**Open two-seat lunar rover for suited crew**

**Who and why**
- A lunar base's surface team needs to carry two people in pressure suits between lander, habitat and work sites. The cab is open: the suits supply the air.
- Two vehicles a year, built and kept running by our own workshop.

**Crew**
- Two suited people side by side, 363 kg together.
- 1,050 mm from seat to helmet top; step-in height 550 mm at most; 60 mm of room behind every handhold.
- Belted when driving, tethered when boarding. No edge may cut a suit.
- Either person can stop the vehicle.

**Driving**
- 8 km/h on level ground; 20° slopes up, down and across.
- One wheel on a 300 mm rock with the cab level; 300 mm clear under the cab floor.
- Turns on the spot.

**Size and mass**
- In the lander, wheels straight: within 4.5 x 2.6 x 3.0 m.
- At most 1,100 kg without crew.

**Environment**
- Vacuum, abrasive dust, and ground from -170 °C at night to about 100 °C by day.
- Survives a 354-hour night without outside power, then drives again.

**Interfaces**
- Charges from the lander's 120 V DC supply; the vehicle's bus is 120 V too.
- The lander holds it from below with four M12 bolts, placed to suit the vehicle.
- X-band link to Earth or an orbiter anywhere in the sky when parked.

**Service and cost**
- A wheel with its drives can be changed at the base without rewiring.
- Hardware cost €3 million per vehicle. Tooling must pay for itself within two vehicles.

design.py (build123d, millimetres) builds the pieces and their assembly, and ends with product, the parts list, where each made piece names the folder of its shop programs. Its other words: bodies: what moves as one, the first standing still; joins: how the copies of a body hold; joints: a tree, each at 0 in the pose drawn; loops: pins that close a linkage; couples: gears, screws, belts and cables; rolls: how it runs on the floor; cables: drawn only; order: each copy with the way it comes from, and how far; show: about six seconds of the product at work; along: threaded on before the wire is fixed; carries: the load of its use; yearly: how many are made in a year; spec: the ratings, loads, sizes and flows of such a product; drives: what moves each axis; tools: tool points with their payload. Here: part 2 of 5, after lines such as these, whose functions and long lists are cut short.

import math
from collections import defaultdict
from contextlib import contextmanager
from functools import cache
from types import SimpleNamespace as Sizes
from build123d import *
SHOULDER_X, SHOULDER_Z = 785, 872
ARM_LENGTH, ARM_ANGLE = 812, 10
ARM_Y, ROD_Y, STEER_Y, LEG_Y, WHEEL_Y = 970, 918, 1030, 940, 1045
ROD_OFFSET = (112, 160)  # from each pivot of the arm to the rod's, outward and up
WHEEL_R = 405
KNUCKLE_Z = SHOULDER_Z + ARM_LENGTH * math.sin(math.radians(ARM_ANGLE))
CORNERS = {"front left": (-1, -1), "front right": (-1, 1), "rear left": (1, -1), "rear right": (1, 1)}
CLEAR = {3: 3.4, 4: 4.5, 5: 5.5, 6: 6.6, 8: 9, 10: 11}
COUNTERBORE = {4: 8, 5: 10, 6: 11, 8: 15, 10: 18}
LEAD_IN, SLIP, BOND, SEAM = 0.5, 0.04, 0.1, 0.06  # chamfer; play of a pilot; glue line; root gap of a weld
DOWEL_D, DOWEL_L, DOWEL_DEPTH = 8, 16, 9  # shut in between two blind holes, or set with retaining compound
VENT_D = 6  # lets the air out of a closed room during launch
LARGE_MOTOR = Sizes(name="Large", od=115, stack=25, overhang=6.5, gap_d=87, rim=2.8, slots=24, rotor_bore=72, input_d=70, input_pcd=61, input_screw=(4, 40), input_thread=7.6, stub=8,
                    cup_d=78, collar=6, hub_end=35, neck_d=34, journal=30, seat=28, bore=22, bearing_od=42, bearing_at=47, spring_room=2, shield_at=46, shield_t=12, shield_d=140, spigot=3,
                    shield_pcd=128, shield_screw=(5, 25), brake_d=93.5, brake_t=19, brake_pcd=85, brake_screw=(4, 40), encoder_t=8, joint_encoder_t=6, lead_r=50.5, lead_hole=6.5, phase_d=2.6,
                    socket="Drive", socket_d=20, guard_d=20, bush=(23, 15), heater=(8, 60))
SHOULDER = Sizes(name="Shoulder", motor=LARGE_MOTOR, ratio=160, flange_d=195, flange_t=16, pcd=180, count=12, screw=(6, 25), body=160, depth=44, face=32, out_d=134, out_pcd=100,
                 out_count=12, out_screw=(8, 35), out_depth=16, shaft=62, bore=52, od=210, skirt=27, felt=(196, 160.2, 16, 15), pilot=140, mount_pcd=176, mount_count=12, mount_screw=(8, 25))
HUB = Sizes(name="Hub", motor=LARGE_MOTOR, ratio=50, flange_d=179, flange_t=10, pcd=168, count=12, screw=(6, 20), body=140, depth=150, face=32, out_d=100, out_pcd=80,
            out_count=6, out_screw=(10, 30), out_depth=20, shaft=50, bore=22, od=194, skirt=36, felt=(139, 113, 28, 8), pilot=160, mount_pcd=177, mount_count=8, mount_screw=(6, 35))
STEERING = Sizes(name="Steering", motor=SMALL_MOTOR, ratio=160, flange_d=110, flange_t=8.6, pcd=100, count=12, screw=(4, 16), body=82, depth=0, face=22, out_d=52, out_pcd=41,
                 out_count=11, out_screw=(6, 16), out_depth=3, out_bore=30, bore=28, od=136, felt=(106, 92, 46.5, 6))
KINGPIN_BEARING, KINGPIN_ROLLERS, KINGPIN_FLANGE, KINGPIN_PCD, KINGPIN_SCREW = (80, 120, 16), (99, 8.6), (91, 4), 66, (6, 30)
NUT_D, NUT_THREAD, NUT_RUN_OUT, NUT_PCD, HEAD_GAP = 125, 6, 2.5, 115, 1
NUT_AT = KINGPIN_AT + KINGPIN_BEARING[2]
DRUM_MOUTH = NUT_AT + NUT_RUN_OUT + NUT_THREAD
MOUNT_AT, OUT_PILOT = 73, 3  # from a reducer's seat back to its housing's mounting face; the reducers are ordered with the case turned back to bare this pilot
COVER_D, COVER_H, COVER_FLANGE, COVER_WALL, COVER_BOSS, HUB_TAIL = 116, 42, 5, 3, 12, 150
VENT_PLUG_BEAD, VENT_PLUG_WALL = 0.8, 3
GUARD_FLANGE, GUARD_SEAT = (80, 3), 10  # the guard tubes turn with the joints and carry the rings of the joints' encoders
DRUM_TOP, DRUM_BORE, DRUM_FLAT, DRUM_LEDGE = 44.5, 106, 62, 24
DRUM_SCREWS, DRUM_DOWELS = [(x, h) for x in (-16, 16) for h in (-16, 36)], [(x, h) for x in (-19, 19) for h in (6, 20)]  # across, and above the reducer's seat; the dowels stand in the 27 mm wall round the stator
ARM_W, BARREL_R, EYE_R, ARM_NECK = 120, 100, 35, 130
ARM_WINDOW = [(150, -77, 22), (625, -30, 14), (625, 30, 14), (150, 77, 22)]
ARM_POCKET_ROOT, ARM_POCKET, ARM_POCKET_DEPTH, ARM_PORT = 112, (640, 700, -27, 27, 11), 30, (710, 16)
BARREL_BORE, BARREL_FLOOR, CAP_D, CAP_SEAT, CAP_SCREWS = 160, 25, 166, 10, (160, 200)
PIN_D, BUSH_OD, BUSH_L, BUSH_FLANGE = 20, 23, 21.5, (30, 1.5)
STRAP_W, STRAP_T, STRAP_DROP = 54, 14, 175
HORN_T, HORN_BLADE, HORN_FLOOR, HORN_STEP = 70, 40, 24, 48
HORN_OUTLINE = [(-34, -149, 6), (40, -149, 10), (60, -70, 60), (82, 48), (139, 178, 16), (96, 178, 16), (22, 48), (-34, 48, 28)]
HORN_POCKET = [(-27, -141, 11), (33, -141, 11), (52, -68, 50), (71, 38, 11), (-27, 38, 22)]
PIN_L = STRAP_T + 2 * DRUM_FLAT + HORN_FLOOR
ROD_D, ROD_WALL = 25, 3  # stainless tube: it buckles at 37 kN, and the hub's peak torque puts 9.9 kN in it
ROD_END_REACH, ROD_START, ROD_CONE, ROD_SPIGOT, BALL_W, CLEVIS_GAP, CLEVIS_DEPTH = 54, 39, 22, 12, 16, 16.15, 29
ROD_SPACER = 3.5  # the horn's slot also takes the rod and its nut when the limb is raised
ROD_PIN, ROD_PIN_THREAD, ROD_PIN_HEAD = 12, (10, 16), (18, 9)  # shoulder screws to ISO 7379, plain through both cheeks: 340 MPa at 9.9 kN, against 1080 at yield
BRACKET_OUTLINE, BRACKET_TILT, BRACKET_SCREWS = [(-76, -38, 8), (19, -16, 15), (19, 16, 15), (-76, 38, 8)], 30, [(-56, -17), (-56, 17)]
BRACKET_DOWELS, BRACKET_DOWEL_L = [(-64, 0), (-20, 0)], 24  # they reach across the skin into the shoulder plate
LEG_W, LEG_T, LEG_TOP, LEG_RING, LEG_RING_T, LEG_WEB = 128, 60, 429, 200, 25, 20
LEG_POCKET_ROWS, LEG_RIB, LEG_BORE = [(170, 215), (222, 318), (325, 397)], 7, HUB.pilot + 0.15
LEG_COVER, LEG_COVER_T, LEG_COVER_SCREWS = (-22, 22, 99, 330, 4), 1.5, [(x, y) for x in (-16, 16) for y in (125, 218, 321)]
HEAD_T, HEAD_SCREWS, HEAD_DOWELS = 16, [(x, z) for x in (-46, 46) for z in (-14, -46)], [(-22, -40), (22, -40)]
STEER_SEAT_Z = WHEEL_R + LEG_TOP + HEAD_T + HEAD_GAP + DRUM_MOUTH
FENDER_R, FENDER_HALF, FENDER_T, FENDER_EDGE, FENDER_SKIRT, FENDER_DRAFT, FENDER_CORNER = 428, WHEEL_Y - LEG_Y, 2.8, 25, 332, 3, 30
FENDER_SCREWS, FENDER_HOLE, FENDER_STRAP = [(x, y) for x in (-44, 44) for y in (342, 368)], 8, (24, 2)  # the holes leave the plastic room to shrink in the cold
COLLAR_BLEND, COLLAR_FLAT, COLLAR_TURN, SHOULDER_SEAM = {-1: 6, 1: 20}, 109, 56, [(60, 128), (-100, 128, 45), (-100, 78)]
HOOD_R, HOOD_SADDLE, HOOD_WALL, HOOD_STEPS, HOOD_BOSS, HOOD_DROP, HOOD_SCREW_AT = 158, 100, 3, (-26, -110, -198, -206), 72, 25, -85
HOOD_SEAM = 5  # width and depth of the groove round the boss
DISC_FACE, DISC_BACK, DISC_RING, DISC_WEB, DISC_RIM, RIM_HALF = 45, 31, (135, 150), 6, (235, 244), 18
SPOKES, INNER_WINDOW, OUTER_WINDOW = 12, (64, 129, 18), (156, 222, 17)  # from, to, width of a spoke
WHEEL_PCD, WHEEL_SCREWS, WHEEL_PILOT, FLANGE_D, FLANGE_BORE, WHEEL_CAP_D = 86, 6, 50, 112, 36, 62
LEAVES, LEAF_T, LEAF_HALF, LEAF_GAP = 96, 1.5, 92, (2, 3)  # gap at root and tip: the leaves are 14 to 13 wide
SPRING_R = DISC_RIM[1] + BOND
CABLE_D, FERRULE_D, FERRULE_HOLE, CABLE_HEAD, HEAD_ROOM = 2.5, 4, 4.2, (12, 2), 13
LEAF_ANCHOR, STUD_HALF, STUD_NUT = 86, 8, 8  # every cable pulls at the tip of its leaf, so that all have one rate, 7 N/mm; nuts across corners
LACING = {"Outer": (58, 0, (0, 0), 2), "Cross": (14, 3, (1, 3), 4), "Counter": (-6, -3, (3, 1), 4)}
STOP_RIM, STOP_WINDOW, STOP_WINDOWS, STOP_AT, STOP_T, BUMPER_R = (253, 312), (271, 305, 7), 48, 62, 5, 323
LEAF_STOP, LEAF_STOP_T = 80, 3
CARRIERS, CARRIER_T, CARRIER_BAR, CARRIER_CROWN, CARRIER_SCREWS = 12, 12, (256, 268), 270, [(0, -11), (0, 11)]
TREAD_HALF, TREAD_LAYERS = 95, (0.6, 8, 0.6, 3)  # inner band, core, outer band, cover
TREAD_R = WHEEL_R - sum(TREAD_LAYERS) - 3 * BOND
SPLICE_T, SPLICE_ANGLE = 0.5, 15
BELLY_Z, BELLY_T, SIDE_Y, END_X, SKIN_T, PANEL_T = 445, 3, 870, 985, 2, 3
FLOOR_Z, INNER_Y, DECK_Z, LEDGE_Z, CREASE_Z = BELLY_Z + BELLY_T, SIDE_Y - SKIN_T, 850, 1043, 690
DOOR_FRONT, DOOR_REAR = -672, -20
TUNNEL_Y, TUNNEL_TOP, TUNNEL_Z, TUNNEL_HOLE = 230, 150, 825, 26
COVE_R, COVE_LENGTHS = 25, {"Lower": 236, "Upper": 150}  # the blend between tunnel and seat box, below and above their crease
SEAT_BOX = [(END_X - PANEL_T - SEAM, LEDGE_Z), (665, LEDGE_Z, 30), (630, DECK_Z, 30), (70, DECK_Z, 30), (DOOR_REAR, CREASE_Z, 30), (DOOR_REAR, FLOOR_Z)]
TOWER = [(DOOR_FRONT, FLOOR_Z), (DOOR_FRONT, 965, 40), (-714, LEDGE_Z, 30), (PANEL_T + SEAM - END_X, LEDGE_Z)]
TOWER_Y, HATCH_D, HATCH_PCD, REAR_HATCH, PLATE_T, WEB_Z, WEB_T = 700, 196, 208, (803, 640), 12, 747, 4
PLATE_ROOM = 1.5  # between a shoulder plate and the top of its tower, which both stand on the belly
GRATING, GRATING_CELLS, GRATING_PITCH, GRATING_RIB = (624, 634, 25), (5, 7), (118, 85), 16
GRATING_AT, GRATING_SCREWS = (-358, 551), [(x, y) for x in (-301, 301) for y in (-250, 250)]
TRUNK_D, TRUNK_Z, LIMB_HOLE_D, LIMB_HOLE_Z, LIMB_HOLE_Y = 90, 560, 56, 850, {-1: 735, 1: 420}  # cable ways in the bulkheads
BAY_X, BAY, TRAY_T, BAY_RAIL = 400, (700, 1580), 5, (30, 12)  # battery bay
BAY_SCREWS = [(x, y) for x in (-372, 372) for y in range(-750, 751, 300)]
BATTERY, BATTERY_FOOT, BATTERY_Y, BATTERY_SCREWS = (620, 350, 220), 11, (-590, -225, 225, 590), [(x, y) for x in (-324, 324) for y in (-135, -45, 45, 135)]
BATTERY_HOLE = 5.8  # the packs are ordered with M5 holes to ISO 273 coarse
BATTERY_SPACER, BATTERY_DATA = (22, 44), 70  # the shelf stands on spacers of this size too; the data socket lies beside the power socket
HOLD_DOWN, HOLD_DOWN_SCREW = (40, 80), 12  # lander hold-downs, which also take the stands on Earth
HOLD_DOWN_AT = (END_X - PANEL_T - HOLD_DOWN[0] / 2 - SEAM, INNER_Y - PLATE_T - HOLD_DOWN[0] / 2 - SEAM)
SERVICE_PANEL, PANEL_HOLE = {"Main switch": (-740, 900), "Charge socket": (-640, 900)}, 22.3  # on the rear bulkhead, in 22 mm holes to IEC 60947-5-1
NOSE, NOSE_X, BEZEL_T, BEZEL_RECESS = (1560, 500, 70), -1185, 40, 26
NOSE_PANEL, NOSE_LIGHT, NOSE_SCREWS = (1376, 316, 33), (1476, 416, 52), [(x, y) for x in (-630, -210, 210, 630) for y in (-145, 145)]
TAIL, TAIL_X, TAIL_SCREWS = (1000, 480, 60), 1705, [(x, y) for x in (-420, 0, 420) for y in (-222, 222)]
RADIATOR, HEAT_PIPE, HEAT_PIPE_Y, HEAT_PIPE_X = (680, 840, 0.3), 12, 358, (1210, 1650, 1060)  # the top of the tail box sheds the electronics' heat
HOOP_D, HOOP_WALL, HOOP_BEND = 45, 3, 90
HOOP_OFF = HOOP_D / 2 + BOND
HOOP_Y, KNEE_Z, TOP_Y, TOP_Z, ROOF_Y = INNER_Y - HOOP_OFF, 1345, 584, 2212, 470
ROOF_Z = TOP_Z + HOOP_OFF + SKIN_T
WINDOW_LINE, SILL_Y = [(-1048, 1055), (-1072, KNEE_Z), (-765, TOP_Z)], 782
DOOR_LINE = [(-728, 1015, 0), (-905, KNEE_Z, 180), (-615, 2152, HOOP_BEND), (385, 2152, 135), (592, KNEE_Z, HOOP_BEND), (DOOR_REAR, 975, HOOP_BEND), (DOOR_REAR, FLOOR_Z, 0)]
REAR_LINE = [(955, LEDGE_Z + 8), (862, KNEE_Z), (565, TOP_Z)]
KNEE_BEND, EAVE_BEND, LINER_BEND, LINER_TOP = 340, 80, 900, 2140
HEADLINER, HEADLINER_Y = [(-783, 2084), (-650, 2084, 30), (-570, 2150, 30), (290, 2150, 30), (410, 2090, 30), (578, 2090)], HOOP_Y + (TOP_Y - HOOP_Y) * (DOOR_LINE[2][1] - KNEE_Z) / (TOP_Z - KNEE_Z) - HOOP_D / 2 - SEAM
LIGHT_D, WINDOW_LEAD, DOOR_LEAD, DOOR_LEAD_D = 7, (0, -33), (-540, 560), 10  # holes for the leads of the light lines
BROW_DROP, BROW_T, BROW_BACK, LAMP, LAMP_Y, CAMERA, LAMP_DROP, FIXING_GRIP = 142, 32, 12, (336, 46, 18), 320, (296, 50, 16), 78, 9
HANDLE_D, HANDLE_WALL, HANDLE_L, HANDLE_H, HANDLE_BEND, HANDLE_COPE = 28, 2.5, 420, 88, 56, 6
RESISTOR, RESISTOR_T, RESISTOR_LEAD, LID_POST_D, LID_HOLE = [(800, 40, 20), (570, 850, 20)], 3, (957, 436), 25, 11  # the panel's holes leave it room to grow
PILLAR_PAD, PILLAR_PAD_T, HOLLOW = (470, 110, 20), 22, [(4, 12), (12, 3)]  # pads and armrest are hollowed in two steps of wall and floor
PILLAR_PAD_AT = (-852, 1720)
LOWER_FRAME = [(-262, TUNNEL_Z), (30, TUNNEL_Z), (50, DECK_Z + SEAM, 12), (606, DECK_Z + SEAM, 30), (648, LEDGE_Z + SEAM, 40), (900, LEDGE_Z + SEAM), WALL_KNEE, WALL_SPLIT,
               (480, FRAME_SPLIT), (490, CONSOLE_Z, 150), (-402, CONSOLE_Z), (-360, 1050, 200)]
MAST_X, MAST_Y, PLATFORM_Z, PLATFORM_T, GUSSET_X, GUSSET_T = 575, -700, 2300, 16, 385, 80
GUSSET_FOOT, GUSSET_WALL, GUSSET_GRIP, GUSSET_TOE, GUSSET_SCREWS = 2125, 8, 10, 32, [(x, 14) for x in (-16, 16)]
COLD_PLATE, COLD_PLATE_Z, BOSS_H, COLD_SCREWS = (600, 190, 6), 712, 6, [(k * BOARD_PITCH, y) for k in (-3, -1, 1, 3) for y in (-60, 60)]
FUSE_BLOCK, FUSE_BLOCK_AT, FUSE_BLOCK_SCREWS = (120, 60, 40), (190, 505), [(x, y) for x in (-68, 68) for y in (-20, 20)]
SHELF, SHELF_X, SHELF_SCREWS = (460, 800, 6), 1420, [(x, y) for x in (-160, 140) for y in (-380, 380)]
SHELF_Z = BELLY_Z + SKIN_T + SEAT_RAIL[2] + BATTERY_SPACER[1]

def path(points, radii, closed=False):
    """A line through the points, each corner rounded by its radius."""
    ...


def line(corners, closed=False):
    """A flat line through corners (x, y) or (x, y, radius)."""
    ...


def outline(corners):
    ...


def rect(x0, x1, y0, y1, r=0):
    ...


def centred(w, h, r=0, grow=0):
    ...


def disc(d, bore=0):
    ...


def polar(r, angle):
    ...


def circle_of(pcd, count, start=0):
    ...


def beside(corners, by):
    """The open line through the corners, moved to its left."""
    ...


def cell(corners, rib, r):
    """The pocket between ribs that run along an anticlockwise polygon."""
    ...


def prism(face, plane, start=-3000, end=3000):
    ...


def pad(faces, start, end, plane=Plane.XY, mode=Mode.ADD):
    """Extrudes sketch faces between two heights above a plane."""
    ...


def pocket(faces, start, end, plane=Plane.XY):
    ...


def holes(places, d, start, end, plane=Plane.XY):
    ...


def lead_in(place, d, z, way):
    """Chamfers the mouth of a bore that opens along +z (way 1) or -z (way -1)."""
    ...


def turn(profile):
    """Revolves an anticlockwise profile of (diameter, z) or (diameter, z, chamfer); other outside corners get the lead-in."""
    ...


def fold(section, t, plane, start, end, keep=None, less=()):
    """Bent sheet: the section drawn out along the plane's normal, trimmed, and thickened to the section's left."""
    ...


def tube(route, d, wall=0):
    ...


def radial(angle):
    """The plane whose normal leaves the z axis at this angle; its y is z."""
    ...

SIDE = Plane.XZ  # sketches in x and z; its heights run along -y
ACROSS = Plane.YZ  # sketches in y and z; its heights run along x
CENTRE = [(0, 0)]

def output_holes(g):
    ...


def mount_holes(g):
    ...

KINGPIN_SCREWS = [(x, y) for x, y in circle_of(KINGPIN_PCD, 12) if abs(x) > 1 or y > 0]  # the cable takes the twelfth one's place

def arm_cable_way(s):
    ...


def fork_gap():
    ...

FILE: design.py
def make_arm():
    """x from the shoulder to the knuckle, z outboard."""
    neck, eye = ARM_LENGTH - ARM_NECK, (ARM_LENGTH, 0)
    x, y = polar(BARREL_R, math.degrees(math.atan2(EYE_R, neck) + math.acos(BARREL_R / math.hypot(neck, EYE_R))))
    with BuildPart() as arm:
        with BuildSketch():
            with BuildLine():
                ThreePointArc((x, y), (-BARREL_R, 0), (x, -y))
                for s in (-1, 1):
                    FilletPolyline((x, s * y), (neck, s * EYE_R), (ARM_LENGTH, s * EYE_R), radius=200)
                ThreePointArc((ARM_LENGTH, EYE_R), (ARM_LENGTH + EYE_R, 0), (ARM_LENGTH, -EYE_R))
            make_face()
        extrude(amount=ARM_W)
        pocket(outline(ARM_WINDOW), 0, ARM_W)
        (x0, y0, _), (x1, y1, _) = ARM_WINDOW[:2]
        wide = y0 + (y1 - y0) * (ARM_POCKET_ROOT - x0) / (x1 - x0)
        for start in (0, ARM_W - ARM_POCKET_DEPTH):
            pocket([outline([(ARM_POCKET_ROOT, wide, 14), *ARM_WINDOW[1:3], (ARM_POCKET_ROOT, -wide, 14)]), rect(*ARM_POCKET)], start, start + ARM_POCKET_DEPTH)
        holes(CENTRE, BARREL_BORE, BARREL_FLOOR, ARM_W)
        holes(CENTRE, CAP_D + 2 * BOND, ARM_W - CAP_SEAT, ARM_W)
        holes(CENTRE, SHOULDER.out_d, 0, OUT_PILOT)
        holes(CENTRE, GUARD_FLANGE[0] + 1, 0, BARREL_FLOOR)
        holes(output_holes(SHOULDER), CLEAR[8], 0, BARREL_FLOOR)
        for s in (-1, 1):
            holes(CENTRE, 22, 40, 175, arm_cable_way(s))
        for angle in CAP_SCREWS:
            holes([(0, ARM_W - CAP_SEAT / 2)], 5, CAP_D / 2 - 1, BARREL_R, radial(angle))
        pocket(fork_gap(), -BARREL_R, BARREL_R, SIDE)
        holes([(0, ARM_W / 2)], 22, x1 - 5, ARM_LENGTH, ACROSS)  # cable way from the window to the fork
        holes([(ARM_PORT[0], ARM_W / 2)], ARM_PORT[1], -BARREL_R, BARREL_R, SIDE)
        holes([eye], BUSH_OD, 0, ARM_W)
        lead_in(CENTRE[0], SHOULDER.out_d, 0, -1)
        lead_in(eye, BUSH_OD, 0, -1)
        lead_in(eye, BUSH_OD, ARM_W, 1)
    return arm.part


def make_shoulder_cap():
    with BuildPart() as cap:
        turn([(0, 0), (CAP_D, 0), (CAP_D, CAP_SEAT + 4, 1.5), (0, CAP_SEAT + 4)])
        holes(CENTRE, CAP_D - 16, 0, CAP_SEAT)
    return cap.part


def cheek_holes(top):
    """The pin's bore, the screws and dowels, and the step over the drum's ledge, of a cheek that lies against the drum at z = 0."""
    drop = STEER_SEAT_Z - KNUCKLE_Z
    pocket(rect(-100, 100, -2 * STRAP_DROP, drop - DRUM_LEDGE + 0.3), 0, STEERING.od / 2 - DRUM_FLAT + 0.3)
    holes(CENTRE, PIN_D, 0, top)
    holes([(x, drop + h) for x, h in DRUM_SCREWS], CLEAR[8], 0, top)
    holes([(x, drop + h) for x, h in DRUM_DOWELS], DOWEL_D + 0.02, 0, DOWEL_DEPTH)
    lead_in(CENTRE[0], PIN_D, 0, -1)


def make_strap():
    with BuildPart() as strap:
        with BuildSketch():
            Circle(STRAP_W / 2)
            Rectangle(STRAP_W, STRAP_DROP, align=(Align.CENTER, Align.MAX))
        extrude(amount=STRAP_T)
        cheek_holes(STRAP_T)
        holes([(x, STEER_SEAT_Z - KNUCKLE_Z + h) for x, h in DRUM_SCREWS], COUNTERBORE[8], STRAP_T - 5, STRAP_T)
        lead_in(CENTRE[0], PIN_D, STRAP_T, 1)
    return strap.part


CLEVIS_FLOOR = [tuple((Pos(*ROD_OFFSET) * Rot(0, 0, ARM_ANGLE) * Pos(x, -CLEVIS_DEPTH)).position)[:2] for x in (-75, 100)]


@cache
def make_horn():
    """x outward, y up from the knuckle pin, z inboard from the drum."""
    middle = HORN_T - HORN_BLADE / 2
    with BuildPart() as horn:
        pad(outline([(x, y, r[0] if r else 14) for x, y, *r in HORN_OUTLINE]), 0, HORN_T)
        pocket(rect(-60, 160, HORN_STEP + 12, 200), 0, HORN_T - HORN_BLADE)
        pocket(outline(HORN_POCKET), HORN_FLOOR, HORN_T)
        pocket(outline([*CLEVIS_FLOOR, *((x, 200) for x, _ in CLEVIS_FLOOR[::-1])]), middle - CLEVIS_GAP / 2 - ROD_SPACER, middle + CLEVIS_GAP / 2 + ROD_SPACER)
        cheek_holes(HORN_FLOOR)
        holes([ROD_OFFSET], ROD_PIN, 0, HORN_T)
    return horn.part


def make_knuckle_pin():
    with BuildPart() as pin:
        turn([(0, 0.1), (PIN_D - SLIP, 0.1), (PIN_D - SLIP, PIN_L - 0.1), (0, PIN_L - 0.1)])
        holes(CENTRE, 10, 0, 23)
        holes(CENTRE, 10, PIN_L - 23, PIN_L)
    return pin.part


def make_pin_cap():
    with BuildPart() as cap:
        turn([(CLEAR[10], 0), (42, 0), (42, 5, 1), (CLEAR[10], 5)])
    return cap.part


def make_rod():
    with BuildPart() as rod:
        pad(disc(ROD_D, ROD_D - 2 * ROD_WALL), ROD_START + ROD_CONE, ARM_LENGTH - ROD_START - ROD_CONE)
    return rod.part


def make_rod_insert():
    spigot = ROD_D - 2 * ROD_WALL - 0.3
    with BuildPart() as insert:
        turn([(0, 0), (19, 0), (ROD_D, ROD_CONE - 8, 0), (ROD_D, ROD_CONE), (spigot, ROD_CONE), (spigot, ROD_CONE + ROD_SPIGOT), (0, ROD_CONE + ROD_SPIGOT)])
        holes(CENTRE, 12, 0, ROD_CONE + ROD_SPIGOT)
    return insert.part


def make_shoulder_collar(sx):
    """Blends the shoulder's housing into the skin; the rod's bracket stands at its flat."""
    blend, bore = COLLAR_BLEND[sx], SHOULDER.od / 2 + 0.3
    neck, edge = bore + 1.2, 4
    with BuildPart() as collar:
        revolve(Plane.XZ * outline([(bore, LEAD_IN), (bore + LEAD_IN, 0), (neck + blend - LEAD_IN, 0), (neck + blend, LEAD_IN), (neck + blend, edge),
                                    (neck, edge, blend - 1), (neck, edge + blend), (bore, edge + blend)]), Axis.Z)
        pocket(rect(COLLAR_FLAT, SHOULDER.od, -SHOULDER.od, SHOULDER.od), 0, edge + blend)
    return collar.part


def make_rod_bracket():
    """z outboard from the cab's skin."""
    middle = ROD_Y - SIDE_Y
    top = middle + HORN_BLADE / 2
    floor = top - HORN_BLADE - 1  # below the pin's shoulder, so that its head clamps the ball
    with BuildPart() as bracket:
        pad(outline(BRACKET_OUTLINE), 0, top)
        pocket(rect(-CLEVIS_DEPTH, 40, -50, 50), middle - CLEVIS_GAP / 2, middle + CLEVIS_GAP / 2)
        holes(CENTRE, ROD_PIN, floor, top)
        add(Solid.make_cone(ROD_PIN / 2, 0, 0.3 * ROD_PIN, Plane((0, 0, floor), z_dir=(0, 0, -1))), mode=Mode.SUBTRACT)
        holes(CENTRE, ROD_PIN_THREAD[0], 0, top)
        holes(BRACKET_SCREWS, CLEAR[10], 0, top)
        holes(BRACKET_SCREWS, COUNTERBORE[10], top - 22, top)
        holes(BRACKET_DOWELS, DOWEL_D + 0.02, 0, BRACKET_DOWEL_L / 2 + 1)
    return bracket.part


def make_leg():
    """y up from the axle, z outboard; the hub housing seats on z = 0."""
    half = LEG_W / 2
    top = Plane((0, LEG_TOP, 0), x_dir=(1, 0, 0), z_dir=(0, -1, 0))
    with BuildPart() as leg:
        with BuildSketch() as side:
            Circle(LEG_RING / 2)
            Rectangle(LEG_W, LEG_TOP, align=(Align.CENTER, Align.MIN))
            fillet(side.vertices().filter_by_position(Axis.Y, 10, LEG_RING), 30)
        extrude(amount=-LEG_T)
        holes(CENTRE, 2 * HOOD_SADDLE + 24, -LEG_T, -LEG_RING_T)
        pocket([rect(*sorted((s * LEG_RIB / 2, s * (half - LEG_RIB))), *row, 9) for row in LEG_POCKET_ROWS for s in (-1, 1)], -LEG_T, -LEG_WEB)
        pocket(rect(-7, 7, 110, LEG_TOP + 10), -14, 0)  # cable groove
        pocket(rect(-9, 9, 99, 160, 8.5), -48, 0)
        holes(CENTRE, LEG_BORE, -LEG_T, 0)
        lead_in(CENTRE[0], LEG_BORE, 0, 1)
        holes(mount_holes(HUB), CLEAR[6], -LEG_T, 0)
        holes(FENDER_SCREWS, CLEAR[6], -LEG_T, 0)
        holes(LEG_COVER_SCREWS, 3, -9, 0)
        holes(HEAD_SCREWS, 10, 0, 25, top)
        holes(HEAD_DOWELS, DOWEL_D, 0, 10, top)
    return leg.part


HEAD_SINK, HEAD_BOSS, HEAD_BORE = 7, HEAD_T + HEAD_GAP + DRUM_MOUTH - NUT_AT, KINGPIN_BEARING[0] + 0.15


def on_head(places):
    return [(x, z + LEG_Y - STEER_Y) for x, z in places]


def make_leg_head():
    """On the steering axis, y outboard."""
    with BuildPart() as head:
        with BuildSketch():
            Circle(LEG_W / 2)
            Rectangle(LEG_W, STEER_Y - LEG_Y + LEG_T, align=(Align.CENTER, Align.MAX))
        extrude(amount=HEAD_T)
        pad(disc(KINGPIN_FLANGE[0]), HEAD_T, HEAD_BOSS)
        holes(CENTRE, HEAD_BORE, HEAD_BOSS - OUT_PILOT, HEAD_BOSS)
        lead_in(CENTRE[0], HEAD_BORE, HEAD_BOSS, 1)
        pocket(rect(-6, 6, LEG_Y - STEER_Y - 14, 0, 5.5), 0, 10)  # cable way, closed by the fender's crown
        holes(CENTRE, 37, 0, HEAD_BOSS)
        holes(KINGPIN_SCREWS, CLEAR[KINGPIN_SCREW[0]], 0, HEAD_BOSS)
        holes(KINGPIN_SCREWS, COUNTERBORE[KINGPIN_SCREW[0]], 0, HEAD_SINK)
        holes(on_head(HEAD_SCREWS), CLEAR[10], 0, HEAD_T)
        holes(on_head(HEAD_DOWELS), DOWEL_D + 0.02, 0, DOWEL_DEPTH)
    return head.part


def fender_section(inset, start=0):
    """From the middle seam over the crown to the axis."""
    lean = math.tan(math.radians(FENDER_DRAFT))
    r, top = FENDER_R - inset, FENDER_HALF - inset
    return [(r - start * lean, start), (r - top * lean, top, FENDER_EDGE - inset), (0, top)]


def fender_corner():
    """The centre of the round at the skirt's end, and where it meets the skirt's edge."""
    angle = math.degrees(math.asin(FENDER_CORNER / (FENDER_SKIRT + FENDER_CORNER)))
    return polar(FENDER_SKIRT + FENDER_CORNER, angle), polar(FENDER_SKIRT, angle)


def make_fender(inner):
    """One of two formed halves, z from the seam to the skirt."""
    centre, _ = fender_corner()
    with BuildPart() as fender:
        revolve(Plane.XZ * outline([(0, BOND / 2), *fender_section(0, BOND / 2)]), Axis.Z, 180)
        revolve(Plane.XZ * outline([(0, 0), *fender_section(FENDER_T)]), Axis.Z, 180, mode=Mode.SUBTRACT)
        holes(CENTRE, 2 * FENDER_SKIRT, 0, FENDER_HALF)
        for s in (-1, 1):
            wedge = outline([(0, 0), (s * centre[0], 0), (s * centre[0], centre[1])])
            pocket((wedge - Pos(s * centre[0], centre[1]) * disc(2 * FENDER_CORNER)).face(), 0, FENDER_HALF)
        holes(CENTRE, 2 * (FENDER_R - FENDER_T), 0, FENDER_STRAP[0] / 2 + 1)  # land for the strap
        if inner:
            holes(FENDER_SCREWS, FENDER_HOLE, 0, FENDER_HALF)
    return fender.part


def curved_strip(r, t, half, angle):
    """Part of a ring, with its middle on -x."""
    revolve(Rot(0, 0, 180 - angle / 2) * (Plane.XZ * rect(r, r + t, -half, half)), Axis.Z, angle)


def make_fender_strap():
    """Backs the seam between the fender's halves."""
    wide, t = FENDER_STRAP
    with BuildPart() as strap:
        curved_strip(FENDER_R - FENDER_T - BOND - t, t, wide / 2, 178)
    return strap.part


def make_fender_plate():
    with BuildPart() as plate:
        pad(rect(-LEG_W / 2, LEG_W / 2, FENDER_SCREWS[0][1] - 9, FENDER_SCREWS[1][1] + 9, 6), 0, 6)
        holes(FENDER_SCREWS, 6, 0, 6)
    return plate.part


def make_leg_cover():
    """Closes the leg's cable groove toward the wheel."""
    with BuildPart() as cover:
        pad(rect(*LEG_COVER), 0, LEG_COVER_T)
        holes(LEG_COVER_SCREWS, CLEAR[3], 0, LEG_COVER_T)
    return cover.part


def make_hood():
    """A sleeve round the hub drive with a half-round dust shield, in the leg's coordinates."""
    mouth, step, end, boss = HOOD_STEPS
    with BuildPart() as hood:
        for inset, mode in ((0, Mode.ADD), (HOOD_WALL, Mode.SUBTRACT)):
            r = HOOD_R - inset
            shield = Solid.revolve(Plane.XZ * outline([(0, end + inset), (r, end + inset, 20 - inset), (r, step - inset, 20 - inset), (0, step - inset)]), 360, Axis.Z)
            add(shield & prism(rect(-200, 200, inset - HOOD_DROP, 200), Plane.XY), mode=mode)
            if not inset:
                pad(disc(2 * HOOD_SADDLE), step - 15, mouth)
                pad(disc(2 * HOOD_BOSS + 30), end + 35, step)
                turn([(0, boss), (2 * HOOD_BOSS + 4, boss, 3), (2 * HOOD_BOSS + 4, step), (0, step)])
        seam = 2 * (HOOD_BOSS + 2 + HOOD_SEAM)
        pad((disc(seam + 2 * HOOD_WALL) & rect(-200, 200, -HOOD_DROP, 200)).face(), end, end + HOOD_SEAM + HOOD_WALL)
        pocket(disc(seam, seam - 2 * HOOD_SEAM), end, end + HOOD_SEAM)
        holes(CENTRE, 2 * (HOOD_SADDLE - HOOD_WALL), step - 12, mouth)
        holes(CENTRE, 2 * HOOD_BOSS + 24, end + 38, step)
        holes(CENTRE, 2 * HOOD_BOSS - 2, boss + 4, step)
        pocket(rect(-9, 9, mouth - 30, mouth + 10, 6), 0, HOOD_R, radial(90))  # cable way
        for angle in (0, 180):
            pad(Pos(0, HOOD_SCREW_AT) * disc(16), HUB_TAIL / 2 + 0.1, HOOD_SADDLE + 1, radial(angle))
            holes([(0, HOOD_SCREW_AT)], CLEAR[5], 0, HOOD_R, radial(angle))
    return hood.part


def make_blanking_plug():
    """Its bead snaps behind the cover's wall. The hub drive breathes through it."""
    d, grip = LARGE_MOTOR.bush
    bead, bore = d + 2 * VENT_PLUG_BEAD, d - 2 * VENT_PLUG_WALL
    with BuildPart() as plug:
        turn([(bore, -grip - 4), (d - 1, -grip - 4, 0), (bead, -grip - 1, 0), (bead, -grip, 0), (d, -grip), (d, 0), (28, 0, 0), (28, 2), (VENT_D, 2), (VENT_D, -2), (bore, -2)])
    return plug.part


# ================================================================ Wheel: z outboard from its middle plane
def windows(sizes, count, r, start=0):
    """The openings between parallel-sided spokes."""
    inner, outer, spoke = sizes
    apex = spoke / 2 / math.sin(math.pi / count)
    x, y = polar(2 * outer, 180 / count)
    window = (Rot(0, 0, 180) * disc(2 * outer, 2 * inner) & outline([(apex, 0), (apex + x, -y), (apex + x, y)])).face()
    window = window.fillet_2d(r, window.vertices())
    return [Rot(0, 0, start + (k + 0.5) * 360 / count) * window for k in range(count)]


CARRIER_ANGLES = [k * 360 / CARRIERS for k in range(CARRIERS)]
WHEEL_HOLES = circle_of(WHEEL_PCD, WHEEL_SCREWS, 30)
HUB_FACE = LEG_Y + MOUNT_AT + HUB.face - WHEEL_Y


def make_wheel_flange():
    low, high = HUB_FACE + 2.5, HUB_FACE + 5.5  # a collar squeezes the felt
    with BuildPart() as flange:
        turn([(FLANGE_BORE, HUB_FACE), (HUB.out_d, HUB_FACE), (HUB.out_d, HUB_FACE - OUT_PILOT), (FLANGE_D, HUB_FACE - OUT_PILOT),
              (FLANGE_D, low), (HUB.body + 6, low), (HUB.body + 6, high), (FLANGE_D, high), (FLANGE_D, DISC_BACK),
              (WHEEL_PILOT - SLIP, DISC_BACK), (WHEEL_PILOT - SLIP, DISC_FACE - 5), (FLANGE_BORE, DISC_FACE - 5)])
        holes(output_holes(HUB), CLEAR[10], HUB_FACE, DISC_BACK)
        holes(output_holes(HUB), COUNTERBORE[10], HUB_FACE + 15, DISC_BACK)
        holes(WHEEL_HOLES, 8, DISC_BACK - 22, DISC_BACK)
    return flange.part


def make_wheel_disc():
    with BuildPart() as wheel:
        pad(disc(2 * DISC_RIM[1]), -RIM_HALF, RIM_HALF)
        pad(disc(2 * DISC_RING[1]), RIM_HALF, DISC_FACE)
        holes(CENTRE, 2 * DISC_RIM[0], -RIM_HALF, DISC_WEB)
        holes(CENTRE, 2 * DISC_RING[0], DISC_WEB, DISC_BACK)
        pocket(windows(INNER_WINDOW, SPOKES, 7, 180 / SPOKES) + windows(OUTER_WINDOW, SPOKES, 13), 0, DISC_FACE)
        holes(CENTRE, WHEEL_PILOT, 0, DISC_FACE)
        lead_in(CENTRE[0], WHEEL_PILOT, DISC_BACK, -1)
        holes(WHEEL_HOLES, CLEAR[8], 0, DISC_FACE)
        for angle in CARRIER_ANGLES:
            holes(CARRIER_SCREWS, 6, DISC_RIM[0] - 5, DISC_RIM[1], radial(angle))
    return wheel.part


def make_wheel_cap():
    with BuildPart() as cap:
        turn([(0, -4), (WHEEL_PILOT - BOND, -4), (WHEEL_PILOT - BOND, 0), (WHEEL_CAP_D, 0), (WHEEL_CAP_D, 6, 1.5), (0, 6)])
    return cap.part


def make_face_ring():
    with BuildPart() as ring:
        pad(disc(2 * DISC_RING[1] - 6, 2 * DISC_RING[0] - 4), 0, 2)
    return ring.part


def anchors(at_tread):
    """Angle and width of each cable's end."""
    step = 360 / LEAVES
    return [(s * (k + lean * at_tread) * step, s * (width if at_tread else LEAF_ANCHOR))
            for width, lean, firsts, pitch in LACING.values() for s, first in zip((1, -1), firsts) for k in range(first, LEAVES, pitch)]


def band(r, t, half, openings=()):
    """A rolled strip with its butt seam between two leaves; openings are (angle, face)."""
    revolve(Rot(0, 0, 180 / LEAVES + 0.01) * (Plane.XZ * rect(r, r + t, -half, half)), Axis.Z, 359.98)
    if openings:
        add([prism(face, radial(angle), r - 1, r + t + 1) for angle, face in openings], mode=Mode.SUBTRACT)

def make_spring_ring():
    """Ninety-six tapered leaf springs cut from one strip, each with a closed hole for a cable at both tips."""
    root, tip = (gap / 2 for gap in LEAF_GAP)
    gaps = [outline(both_sides([(root, s * RIM_HALF, 0.9 * root), (tip, s * LEAF_HALF), (tip, s * (LEAF_HALF + 5))])) for s in (-1, 1)]
    openings = [((k + 0.5) * 360 / LEAVES, gap) for k in range(LEAVES) for gap in gaps]
    openings += [(angle, Pos(0, z) * disc(FERRULE_HOLE)) for angle, z in anchors(False)]
    openings += [(angle, Pos(*p) * disc(CLEAR[6])) for angle in CARRIER_ANGLES for p in CARRIER_SCREWS]
    with BuildPart() as springs:
        band(SPRING_R, LEAF_T, LEAF_HALF, openings)
    return springs.part


def make_tread_layer(k):
    """The cables are threaded through the inner band from outside; the core has room for their heads, and the outer band shuts them in."""
    openings = [(angle, Pos(0, z) * disc(HEAD_ROOM if k else FERRULE_HOLE)) for angle, z in anchors(True) if k < 2]
    with BuildPart() as layer:
        band(TREAD_R + sum(TREAD_LAYERS[:k]) + k * BOND, TREAD_LAYERS[k], TREAD_HALF, openings)
    return layer.part


def make_inner_splice():
    """Bridges the seam of the inner band, under the soft core."""
    r, seam = TREAD_R + TREAD_LAYERS[0] + BOND, 180 / LEAVES
    with BuildPart() as splice:
        curved_strip(r, SPLICE_T, TREAD_HALF - 3, SPLICE_ANGLE)
        for angle, z in anchors(True):
            if abs(math.remainder(angle - seam, 360)) < SPLICE_ANGLE / 2:
                holes([(0, z)], HEAD_ROOM, r - 1, r + SPLICE_T + 1, radial(180 + angle - seam))
    return splice.part


def make_tread_splice():
    """Bridges the seam of the outer band, under the soft cover."""
    with BuildPart() as splice:
        curved_strip(WHEEL_R - TREAD_LAYERS[3], SPLICE_T, TREAD_HALF - 3, SPLICE_ANGLE)
    return splice.part


def make_wheel_cable(row):
    """Steel strand with a headed ferrule at the tread, longer than the core is thick. At the leaf, two nuts on an M4 stud set the tension and hold it when it goes slack."""
    width, lean, *_ = row
    leaf, tread = radial(0), radial(lean * 360 / LEAVES)
    nut, seat = Pos(0, LEAF_ANCHOR) * outline(circle_of(STUD_NUT, 6)), TREAD_R + TREAD_LAYERS[0] + 0.02
    with BuildPart() as cable:
        pad(Pos(0, LEAF_ANCHOR) * disc(FERRULE_D), SPRING_R - STUD_HALF, SPRING_R + STUD_HALF, leaf)
        pad(nut, SPRING_R - 4, SPRING_R - 0.06, leaf)
        pad(nut, SPRING_R + LEAF_T + 0.02, SPRING_R + LEAF_T + 2.2, leaf)
        pad(Pos(0, width) * disc(FERRULE_D), TREAD_R - TREAD_LAYERS[1], seat + 1, tread)
        pad(Pos(0, width) * disc(CABLE_HEAD[0]), seat, seat + CABLE_HEAD[1], tread)
        tube(Wire([Edge.make_line(leaf.from_local_coords((0, LEAF_ANCHOR, SPRING_R + STUD_HALF - 1)), tread.from_local_coords((0, width, TREAD_R - TREAD_LAYERS[1] + 1)))]), CABLE_D)
    return cable.part


def make_rim_carrier():
    foot, (low, high) = SPRING_R + LEAF_T, CARRIER_BAR
    half = [(foot, RIM_HALF), (foot + 4, RIM_HALF, 2), (low, STOP_AT), (high, STOP_AT), (CARRIER_CROWN, RIM_HALF)]
    with BuildPart() as carrier:
        pad(outline([(x, -y, *r) for x, y, *r in half] + half[::-1]), -CARRIER_T / 2, CARRIER_T / 2)
        holes([(y, 0) for _, y in CARRIER_SCREWS], CLEAR[6], foot, CARRIER_CROWN, ACROSS)
        for start in (-STOP_AT, STOP_AT - 14):
            holes([((low + high) / 2, 0)], 5, start, start + 14, SIDE)
    return carrier.part


def make_stop_rim():
    """The cross cables pass through its windows; its collar is the leaves' travel stop."""
    bore = 2 * STOP_RIM[0]
    with BuildPart() as rim:
        pad(disc(2 * STOP_RIM[1], bore), 0, STOP_T)
        pad(disc(bore + 2 * LEAF_STOP_T, bore), STOP_T, LEAF_STOP - STOP_AT)
        pocket(windows(STOP_WINDOW, STOP_WINDOWS, 5, 180 / STOP_WINDOWS), 0, STOP_T)
        holes(circle_of(sum(CARRIER_BAR), CARRIERS), CLEAR[5], 0, STOP_T)
    return rim.part


def make_bumper():
    with BuildPart() as bumper:
        pad(disc(2 * BUMPER_R, 2 * STOP_RIM[1] + BOND), 0, STOP_T)
    return bumper.part


# ================================================================ Chassis, in the vehicle's coordinates
HATCH_SCREWS = circle_of(HATCH_PCD, 6, 30)


def make_belly():
    (gx, gy), (w, h, _) = GRATING_AT, GRATING
    with BuildPart() as belly:
        pad(centred(2 * END_X, 2 * INNER_Y), BELLY_Z, FLOOR_Z)
        pocket(Pos(BAY_X, 0) * centred(*BAY, 10), BELLY_Z, FLOOR_Z)
        holes([(BAY_X + x, y) for x, y in BAY_SCREWS], CLEAR[8], BELLY_Z, FLOOR_Z)
        holes([(sx * HOLD_DOWN_AT[0], sy * HOLD_DOWN_AT[1]) for sx, sy in CORNERS.values()], HOLD_DOWN_SCREW + 2, BELLY_Z, FLOOR_Z)
        for s in (-1, 1):
            pocket(Pos(gx, s * gy) * centred(w - 46, h - 46, 12), BELLY_Z, FLOOR_Z)
            holes([(gx + x, s * gy + y) for x, y in GRATING_SCREWS], CLEAR[6], BELLY_Z, FLOOR_Z)
    return belly.part


def make_grating():
    with BuildPart() as grating:
        with BuildSketch():
            RectangleRounded(*GRATING[:2], 4)
            with GridLocations(*GRATING_PITCH, *GRATING_CELLS):
                RectangleRounded(GRATING_PITCH[0] - GRATING_RIB, GRATING_PITCH[1] - GRATING_RIB, 12, mode=Mode.SUBTRACT)
        extrude(amount=GRATING[2])
        pocket(centred(*(n * pitch - GRATING_RIB for n, pitch in zip(GRATING_CELLS, GRATING_PITCH)), 12), 0, 10)
        holes(GRATING_SCREWS, 6, 0, 17)
    return grating.part


def make_bulkhead(sx):
    """x across, y up; z points out of the cab."""
    with BuildPart() as bulkhead:
        pad(rect(-INNER_Y, INNER_Y, FLOOR_Z, LEDGE_Z), -PANEL_T, 0)
        holes([(0, TRUNK_Z)], TRUNK_D, -PANEL_T, 0)
        holes([(s * LIMB_HOLE_Y[sx], LIMB_HOLE_Z) for s in (-1, 1)], LIMB_HOLE_D, -PANEL_T, 0)
        holes([(x, COLD_PLATE_Z + y) for x, y in COLD_SCREWS], 3, -PANEL_T, 0)
        holes([(s * FUSE_BLOCK_AT[0] + x, FUSE_BLOCK_AT[1] + y) for s in (-1, 1) for x, y in FUSE_BLOCK_SCREWS], 3, -PANEL_T, 0)
        if sx > 0:
            holes(SERVICE_PANEL.values(), PANEL_HOLE, -PANEL_T, 0)
    return bulkhead.part


def make_hold_down():
    """Stands in the corner between belly, bulkhead and shoulder plate."""
    side, high = HOLD_DOWN
    with BuildPart() as block:
        pad(centred(side, side), 0, high)
        holes(CENTRE, HOLD_DOWN_SCREW, 0, high / 2)
    return block.part


def under_bracket(places):
    """Outward and up from the shoulder's axis."""
    return [tuple((Pos(*ROD_OFFSET) * Rot(0, 0, BRACKET_TILT) * Pos(*p)).position)[:2] for p in places]


def make_shoulder_plate():
    """x outward and y up from the shoulder's axis."""
    low, high, end = FLOOR_Z - SHOULDER_Z, LEDGE_Z - PANEL_T - PLATE_ROOM - SHOULDER_Z, END_X - PANEL_T - SHOULDER_X
    with BuildPart() as plate:
        pad(outline([(-106, low), (end, low), (end, high), (20, high, 10), (0, 112, 10), (-70, 112, 20), (-106, 60, 20)]), -PLATE_T / 2, PLATE_T / 2)
        pocket(rect(-60, end - 46, low + 46, -140, 30), -PLATE_T, PLATE_T)
        holes(CENTRE, SHOULDER.pilot + 0.3, -PLATE_T, PLATE_T)
        holes(mount_holes(SHOULDER), CLEAR[8], -PLATE_T, PLATE_T)
        holes(under_bracket(BRACKET_SCREWS), 10, -PLATE_T, PLATE_T)
        holes(under_bracket(BRACKET_DOWELS), DOWEL_D + 0.02, -PLATE_T, PLATE_T)
    return plate.part


def make_tower_shelf():
    """Closes a front tower into a box that takes the limb's side loads."""
    with BuildPart() as shelf:
        pad(rect(PANEL_T - END_X, DOOR_FRONT - PANEL_T - SEAM, TOWER_Y + SEAM, INNER_Y - PLATE_T), -PANEL_T / 2, PANEL_T / 2)
    return shelf.part


def make_cross_web():
    """Ties the rear shoulder plates to each other along the bulkhead."""
    back, side = END_X - PANEL_T, INNER_Y - PLATE_T
    half = [(back, side), (back - 290, side), (back - 290, side - 30, 20), (back - 100, side - 250, 150)]
    with BuildPart() as web:
        pad(outline(half + [(x, -y, *r) for x, y, *r in half[::-1]]), -WEB_T / 2, WEB_T / 2)
    return web.part


def make_tunnel():
    half = [(TUNNEL_Y, FLOOR_Z), (TUNNEL_Y, CREASE_Z, 30), (TUNNEL_TOP, TUNNEL_Z, 30)]
    front = PANEL_T - END_X
    with BuildPart() as tunnel:
        fold(half + [(-y, *rest) for y, *rest in half[::-1]], PANEL_T, ACROSS, front, 200, prism(outline([(-1100, 400), (DOOR_REAR - SEAM, 400), *beside(SEAT_BOX[3:], -SEAM)[1::-1], (-1100, 900)]), SIDE),
             [prism(outline([(DOOR_REAR - 2, CREASE_Z - 15), (200, CREASE_Z - 15), (200, DECK_Z), (SEAT_BOX[3][0] - 2.5, DECK_Z), (DOOR_REAR - 2.5, CREASE_Z)]), SIDE)])
        holes([(LOWER_FRAME[0][0] - 20, 0)], TUNNEL_HOLE, TUNNEL_Z - 10, TUNNEL_Z)  # console cables
    return tunnel.part


def make_seat_box():
    half = HOOP_Y - HOOP_OFF - SKIN_T - SEAM
    with BuildPart() as box:
        fold(SEAT_BOX, PANEL_T, SIDE, -half, half)
        holes([(0, TRUNK_Z)], TRUNK_D, DOOR_REAR - 1, DOOR_REAR + 10, ACROSS)
        holes([RESISTOR_LEAD], TUNNEL_HOLE, LEDGE_Z - PANEL_T, LEDGE_Z)
        for y in (-REAR_HATCH[1], REAR_HATCH[1]):  # to reach the screws and plugs of the rear shoulder drives
            holes([(REAR_HATCH[0], y)], HATCH_D, LEDGE_Z - PANEL_T, LEDGE_Z)
            holes([(REAR_HATCH[0] + u, y + v) for u, v in HATCH_SCREWS], 3, LEDGE_Z - PANEL_T, LEDGE_Z)
    return box.part


def cove_walls(name):
    """The normals of the tunnel's side and the seat box's front, in the right footwell."""
    if name == "Lower":
        return Vector(0, 1, 0), Vector(-1, 0, 0)
    return Vector(0, TUNNEL_Z - CREASE_Z, TUNNEL_Y - TUNNEL_TOP).normalized(), Vector(CREASE_Z - DECK_Z, 0, SEAT_BOX[3][0] - DOOR_REAR).normalized()


def make_cove(name):
    """A rolled strip; z runs along the corner from its mitre at the crease, and x out of the corner."""
    side, front = cove_walls(name)
    arc, mitre = side.get_angle(front), Vector.cross(*cove_walls("Upper")).get_angle(Vector(0, 0, 1)) / 2
    corner = -(COVE_R + SEAM) / math.cos(math.radians(arc / 2))
    face = Face.extrude(Edge.make_circle(COVE_R - SKIN_T, Plane.XY.offset(-COVE_R), 180 - arc / 2, 180 + arc / 2), (0, 0, COVE_R + COVE_LENGTHS[name]))
    with BuildPart() as cove:
        thicken(face.split(Plane(Pos(corner, 0, LEAD_IN) * Rot(0, mitre, 0))), -SKIN_T)
    return cove.part


@cache
def make_tower():
    """Covers a front shoulder drive; the door hoop and the lamps' cable pass its notch."""
    with BuildPart() as tower:
        fold(TOWER, PANEL_T, SIDE, SEAM - INNER_Y, -TOWER_Y, less=[prism(rect(-830, -600, HOOP_Y - 26, SIDE_Y), Plane.XY, 990, 1100)])
    return tower.part


def make_tower_wall():
    with BuildPart() as wall:
        pad(outline([*TOWER, (TOWER[-1][0], FLOOR_Z)]), 0, PANEL_T, SIDE)
        holes([(-SHOULDER_X, SHOULDER_Z)], HATCH_D, 0, PANEL_T, SIDE)
        holes([(x - SHOULDER_X, z + SHOULDER_Z) for x, z in HATCH_SCREWS], 3, 0, PANEL_T, SIDE)
    return wall.part


def make_hatch():
    with BuildPart() as hatch:
        pad(disc(HATCH_PCD + 14), 0, SKIN_T)
        holes(HATCH_SCREWS, CLEAR[3], 0, SKIN_T)
    return hatch.part


def make_bay_rail():
    with BuildPart() as rail:
        pad(centred(BAY_RAIL[0], BAY[1]), 0, BAY_RAIL[1])
        holes([(0, y) for x, y in BAY_SCREWS if x > 0], 8, 0, BAY_RAIL[1])
    return rail.part


def make_battery_tray():
    with BuildPart() as tray:
        pad(centred(BAY[0] + 84, BAY[1] + 30, 15), -TRAY_T, 0)
        holes(BAY_SCREWS, CLEAR[8], -TRAY_T, 0)
        holes([(x, y + at) for at in BATTERY_Y for x, y in BATTERY_SCREWS], 5, -TRAY_T, 0)
    return tray.part


def make_battery():
    with BuildPart() as pack:
        pad(centred(*BATTERY[:2], 12), 0, BATTERY[2])
        pad(centred(BATTERY[0] + 54, BATTERY[1] - 40, 8), 0, BATTERY_FOOT)
        holes(BATTERY_SCREWS, BATTERY_HOLE, 0, BATTERY_FOOT)
        pad(Pos(0, TRUNK_Z - BELLY_Z - BATTERY_SPACER[1]) * disc(36), 0, BATTERY[0] / 2 + 25, ACROSS)  # connectors
        pad(Pos(BATTERY_DATA, TRUNK_Z - BELLY_Z - BATTERY_SPACER[1]) * disc(18), 0, BATTERY[0] / 2 + 25, ACROSS)
    return pack.part


def make_box_half(size, length):
    """The upper or lower half of the nose or tail box; z along the vehicle."""
    w, h, r = size
    with BuildPart() as half:
        fold([(w / 2, 0.05), (w / 2, h / 2, r), (-w / 2, h / 2, r), (-w / 2, 0.05)], SKIN_T, Plane.XY, 0, length)
    return half.part


def make_bezel():
    with BuildPart() as bezel:
        pad(centred(*NOSE), 0, BEZEL_T)
        pocket(centred(*NOSE_PANEL, grow=2), BEZEL_T - BEZEL_RECESS, BEZEL_T)
        fillet(bezel.edges().group_by(Axis.Z)[-1], 12)
        pocket(centred(NOSE_PANEL[0] - 56, NOSE_PANEL[1] - 56, 20), 0, BEZEL_T)
        pocket((centred(*NOSE_LIGHT, grow=LIGHT_D / 2) - centred(*NOSE_LIGHT, grow=-LIGHT_D / 2)).face(), BEZEL_T - 4, BEZEL_T)
        pocket((centred(*NOSE, grow=-8) - centred(*NOSE_PANEL, grow=9)).face(), 0, BEZEL_T - 7)
        holes(NOSE_SCREWS, 5, 0, BEZEL_T)
        holes([(0, -NOSE_LIGHT[1] / 2)], 4, 0, BEZEL_T)  # lead of the light line
    return bezel.part


def make_nose_light():
    with BuildPart() as light:
        pad((centred(*NOSE_LIGHT, grow=LIGHT_D / 2 - BOND) - centred(*NOSE_LIGHT, grow=BOND - LIGHT_D / 2)).face(), 0, 5)
    return light.part


def make_nose_panel():
    """Ribs zigzag between two rails."""
    step, low, high, end = 210, -85, 70, 665
    cells = [[(x - step, high), (x, low), (x + step, high)] for x in (-2 * step, 0, 2 * step)] + [[(x - step, low), (x + step, low), (x, high)] for x in (-step, step)]
    cells += [[(2 * step, low), (end, low), (end, high + 26)], [(-end, low), (-2 * step, low), (-end, high + 26)]]
    with BuildPart() as panel:
        pad(centred(*NOSE_PANEL), 0, 12)
        pocket([cell(c, 16, 8.5) for c in cells] + [rect(8 - end, end - 8, *row, 8.5) for row in ((-132, low - 8), (high + 12, 132))], 2, 12)
        holes(NOSE_SCREWS, CLEAR[5], 0, 12)
    return panel.part


def make_tail_frame():
    with BuildPart() as frame:
        pad((centred(*TAIL, grow=-SKIN_T - SEAM) - centred(*TAIL, grow=-32)).face(), -PLATE_T, 0)
        holes(TAIL_SCREWS, 5, -PLATE_T, 0)
    return frame.part


def make_radiator():
    with BuildPart() as film:
        pad(centred(*RADIATOR[:2], 10), 0, RADIATOR[2])
    return film.part


def make_heat_pipe():
    """From the avionics shelf up to the top of the tail box; in the cold, gas from its reservoir fills the upper leg and shuts it."""
    (low_end, back, high_end), high = HEAT_PIPE_X, BELLY_Z + TAIL[1] - SKIN_T - SHELF_Z - SHELF[2] - BOND
    with BuildPart() as pipe:
        fold([(low_end - back, 0), (0, 0, 50), (0, high, 50), (high_end - back, high)], HEAT_PIPE, SIDE, -HEAT_PIPE / 2, HEAT_PIPE / 2)
        pad(rect(high_end - back, high_end - back + 80, high - 3 * HEAT_PIPE, high - 1), -HEAT_PIPE / 2, HEAT_PIPE / 2, SIDE)
    return pipe.part


def make_tail_lid():
    with BuildPart() as lid:
        pad(centred(*TAIL), 0, PANEL_T)
        pocket(centred(CAMERA[0] - 40, CAMERA[1] - 14, 8), 0, PANEL_T)
        holes(fixing_holes(CAMERA), 3, 0, PANEL_T)
        holes(TAIL_SCREWS, CLEAR[5], 0, PANEL_T)
    return lid.part


# ================================================================ Cab, in the vehicle's coordinates; side pieces are drawn for +y
CAB_SECTION = [(HOOP_Y, BELLY_Z - 10), (HOOP_Y, KNEE_Z), (TOP_Y, TOP_Z), (ROOF_Y, TOP_Z)]


def on_side(x, z, s=1):
    """The point of the hoops' surface that has this x and z."""
    return Vector(x, s * (HOOP_Y + (TOP_Y - HOOP_Y) * max(z - KNEE_Z, 0) / (TOP_Z - KNEE_Z)), z)


def skin_section(out):
    foot, knee, eave, top = beside(CAB_SECTION, -out)
    return [foot, (*knee, KNEE_BEND + out), (*eave, EAVE_BEND + out), top]


def both_sides(half):
    return half + [(-y, *rest) for y, *rest in half[::-1]]


def window_route(forward=0):
    (x0, z0), (x1, z1), (x2, z2) = beside(WINDOW_LINE, forward)
    half = [(x0, LEAD_IN, z0), (x0, SILL_Y, z0), (x1, HOOP_Y, z1), (x2, TOP_Y, z2)]
    radii = [0, HOOP_BEND, 270, HOOP_BEND]
    return path(half + [(x, -y, z) for x, y, z in half[::-1]], radii + radii[::-1])


def door_route(s=1):
    return path([on_side(x, z, s) for x, z, _ in DOOR_LINE], [r for *_, r in DOOR_LINE])


def rear_route():
    radii = [0, 450, HOOP_BEND]
    return path([on_side(*p) for p in REAR_LINE] + [on_side(*p, -1) for p in REAR_LINE[::-1]], radii + radii[::-1])


def handle_route():
    return line(both_sides([(-HANDLE_L / 2, -HANDLE_COPE), (-HANDLE_L / 2, HANDLE_H, HANDLE_BEND)]))


def make_hoop(route):
    with BuildPart() as hoop:
        tube(route, HOOP_D, HOOP_WALL)
    return hoop.part


def make_handle():
    with BuildPart() as handle:
        tube(handle_route(), HANDLE_D, HANDLE_WALL)
        holes([(-HOOP_D / 2, 0)], HOOP_D + BOND, -HANDLE_L, HANDLE_L, ACROSS)  # the ends are coped to the hoop
    return handle.part


def make_window_light():
    with BuildPart() as light:
        tube(window_route((HOOP_D + LIGHT_D) / 2), LIGHT_D)
    return light.part


def door_light_start():
    return on_side(DOOR_LINE[2][0] + HOOP_BEND, DOOR_LINE[2][1]) + Vector(0, *polar((HOOP_D + LIGHT_D) / 2, -25))


@cache
def make_door_light():
    """Follows the door hoop on the side of the opening, from the brow to the sill."""
    points = [on_side(x, z) for x, z, _ in DOOR_LINE[2:]]
    points[0].X += HOOP_BEND
    points[-1].Z += 60
    route = path(points, [0] + [r for *_, r in DOOR_LINE[3:]])
    with BuildPart() as light:
        sweep(Plane(door_light_start(), z_dir=(1, 0, 0)) * disc(LIGHT_D), route)
    return light.part


ANTENNA_LEAD, ANTENNA_HOLE = (520, 2130), 16  # where the antenna's cable leaves the skin


def side_plane(x, z, s=1):
    """The leaning side at this place, with its normal outward."""
    return Plane(on_side(x, z, s), x_dir=(1, 0, 0), z_dir=(0, s * (TOP_Z - KNEE_Z), HOOP_Y - TOP_Y))


def gusset_foot(s=1):
    """Under the antenna's gusset: y up the slope, z outward."""
    side = side_plane(GUSSET_X + GUSSET_T / 2, GUSSET_FOOT, s)
    return Plane(side.origin, x_dir=(-s, 0, 0), z_dir=side.z_dir)


def make_side_skin(s):
    (_, knee, brow), (foot, back, top) = WINDOW_LINE, REAR_LINE
    eave = TOP_Z - 25
    edge = [(-END_X, BELLY_Z, 8), (DOOR_FRONT, BELLY_Z), (DOOR_FRONT, 950, 40), *DOOR_LINE[:-1], (DOOR_REAR, BELLY_Z), (END_X, BELLY_Z, 8), (END_X, LEDGE_Z), foot, back, (top[0] + 8, eave), (top[0], ROOF_Z + 1),
            (brow[0], ROOF_Z + 1), (brow[0] - 8, eave), (*knee, 150), (knee[0] + 6, KNEE_Z - 75), (-END_X, 950)]
    with BuildPart() as skin:
        fold(skin_section(HOOP_OFF + SKIN_T), SKIN_T, ACROSS, -1200, 1200, prism(outline(edge), SIDE))
        for sx in (-1, 1):
            holes([(sx * SHOULDER_X, SHOULDER_Z)], SHOULDER.od + 2, -1000, 0, SIDE)
            holes([(sx * (SHOULDER_X + x), SHOULDER_Z + y) for x, y in under_bracket(BRACKET_SCREWS + BRACKET_DOWELS)], 12, -1000, 0, SIDE)
            seam = [(*p, *c[2:]) for by, order in ((1, 1), (-1, -1)) for p, c in list(zip(beside(SHOULDER_SEAM, by), SHOULDER_SEAM))[::order]]
            pocket(outline([(sx * (SHOULDER_X + x), SHOULDER_Z + y, *r) for x, y, *r in seam]), -1000, 0, SIDE)
        if s < 0:
            holes(CENTRE, ANTENNA_HOLE, 0, 40, side_plane(*ANTENNA_LEAD))
            holes(GUSSET_SCREWS, 3, 0, 40, gusset_foot())
            mirror(about=Plane.XZ, mode=Mode.REPLACE)
    return skin.part


@cache
def make_cheek():
    """Closes the corner between the side skin and the window's sill."""
    a, b = Vector(WINDOW_LINE[1][0] + 6 - SEAM, SIDE_Y, KNEE_Z - 75), Vector(-END_X - SEAM, SIDE_Y, 950)
    c = Vector(WINDOW_LINE[0][0] - 8, SILL_Y + 28, WINDOW_LINE[0][1] - 20)
    plane = Plane(a - Vector(0, SKIN_T, 0), x_dir=b - a, z_dir=(b - a).cross(c - a))
    with BuildPart() as cheek:
        pad(outline([tuple(plane.to_local_coords(p - Vector(0, SKIN_T, 0)))[:2] for p in (a, b, c)]), 0, SKIN_T, plane)
    return cheek.part


def liner(edge):
    foot, knee, top = beside(CAB_SECTION[:3], HOOP_OFF)
    fold([foot, (*knee, LINER_BEND), top], SKIN_T, ACROSS, -1200, 1200, prism(outline(edge), SIDE))


@cache
def make_pillar_liner():
    with BuildPart() as pillar:
        liner([(-1018, LEDGE_Z + SEAM), (-745, LEDGE_Z + SEAM), DOOR_LINE[1], (-642, 2070), (-785, 2070), (-800, 2040), (-824, 2040), (-1040, 1430), (-1040, KNEE_Z)])
        holes(CENTRE, VENT_D, -HOOP_D, 0, side_plane(*PILLAR_PAD_AT))  # vents the hollow pad
    return pillar.part


@cache
def make_quarter_liner():
    with BuildPart() as quarter:
        liner([(DOOR_REAR, FLOOR_Z), (660, FLOOR_Z), (660, 1000, 30), (955, 1000), REAR_LINE[0], REAR_LINE[1], (588, LINER_TOP), (375, LINER_TOP), (410, 2050), DOOR_LINE[4], DOOR_LINE[5]])
    return quarter.part


def make_pillar_pad():
    with BuildPart() as cushion:
        pad(centred(*PILLAR_PAD), 0, PILLAR_PAD_T)
        fillet(cushion.edges().group_by(Axis.Z)[-1], 12)
        for wall, floor in HOLLOW:
            pocket(centred(PILLAR_PAD[0] - 2 * wall, PILLAR_PAD[1] - 2 * wall, 16), 0, PILLAR_PAD_T - floor)
    return cushion.part


def make_cowl():
    x, z = WINDOW_LINE[0]
    with BuildPart() as cowl:
        fold([(-END_X, z - HOOP_OFF), (x - 22, z - HOOP_OFF, 6), (-END_X - 2, BELLY_Z + NOSE[1] + 2)], SKIN_T, SIDE, -SILL_Y, SILL_Y)
    return cowl.part


def make_roof():
    with BuildPart() as roof:
        pad(rect(WINDOW_LINE[2][0], REAR_LINE[2][0], SEAM - ROOF_Y, ROOF_Y - SEAM), ROOF_Z - SKIN_T, ROOF_Z)
    return roof.part


def make_roof_pad():
    """Takes a camera or a tool clamp; the vehicle is lifted and held by the four blocks in its belly."""
    with BuildPart() as block:
        pad(centred(125, 40), 0, 20)
        holes(CENTRE, 12, 0, 20)
    return block.part


def make_headliner():
    with BuildPart() as ceiling:
        fold(HEADLINER, SKIN_T, SIDE, -HEADLINER_Y, HEADLINER_Y)
        holes([(DOOR_LEAD[0], s * DOOR_LEAD[1]) for s in (-1, 1)], DOOR_LEAD_D, LINER_TOP, TOP_Z)
    return ceiling.part


def rear_plane(out):
    """The upper slope of the cab's back: x across, y up the slope from the knee."""
    (x0, z0), (x1, z1) = REAR_LINE[1:]
    return Plane((x0, 0, z0), x_dir=(0, 1, 0), z_dir=(z1 - z0, 0, x0 - x1)).offset(out)


def make_rear_wall():
    foot, knee, top = beside([(REAR_LINE[0][0] + 6, LEDGE_Z - 11), *REAR_LINE[1:]], HOOP_OFF)
    side = beside(CAB_SECTION[:3], HOOP_OFF + SKIN_T + 2 * SEAM)
    with BuildPart() as wall:
        fold([foot, (*knee, 200), top], SKIN_T, SIDE, -900, 900, prism(outline(both_sides([side[0], (*side[1], LINER_BEND), side[2]])), ACROSS) & prism(centred(3000, 3000), Plane.XY, LEDGE_Z + 1, HEADLINER[-1][1] + 5))
    return wall.part
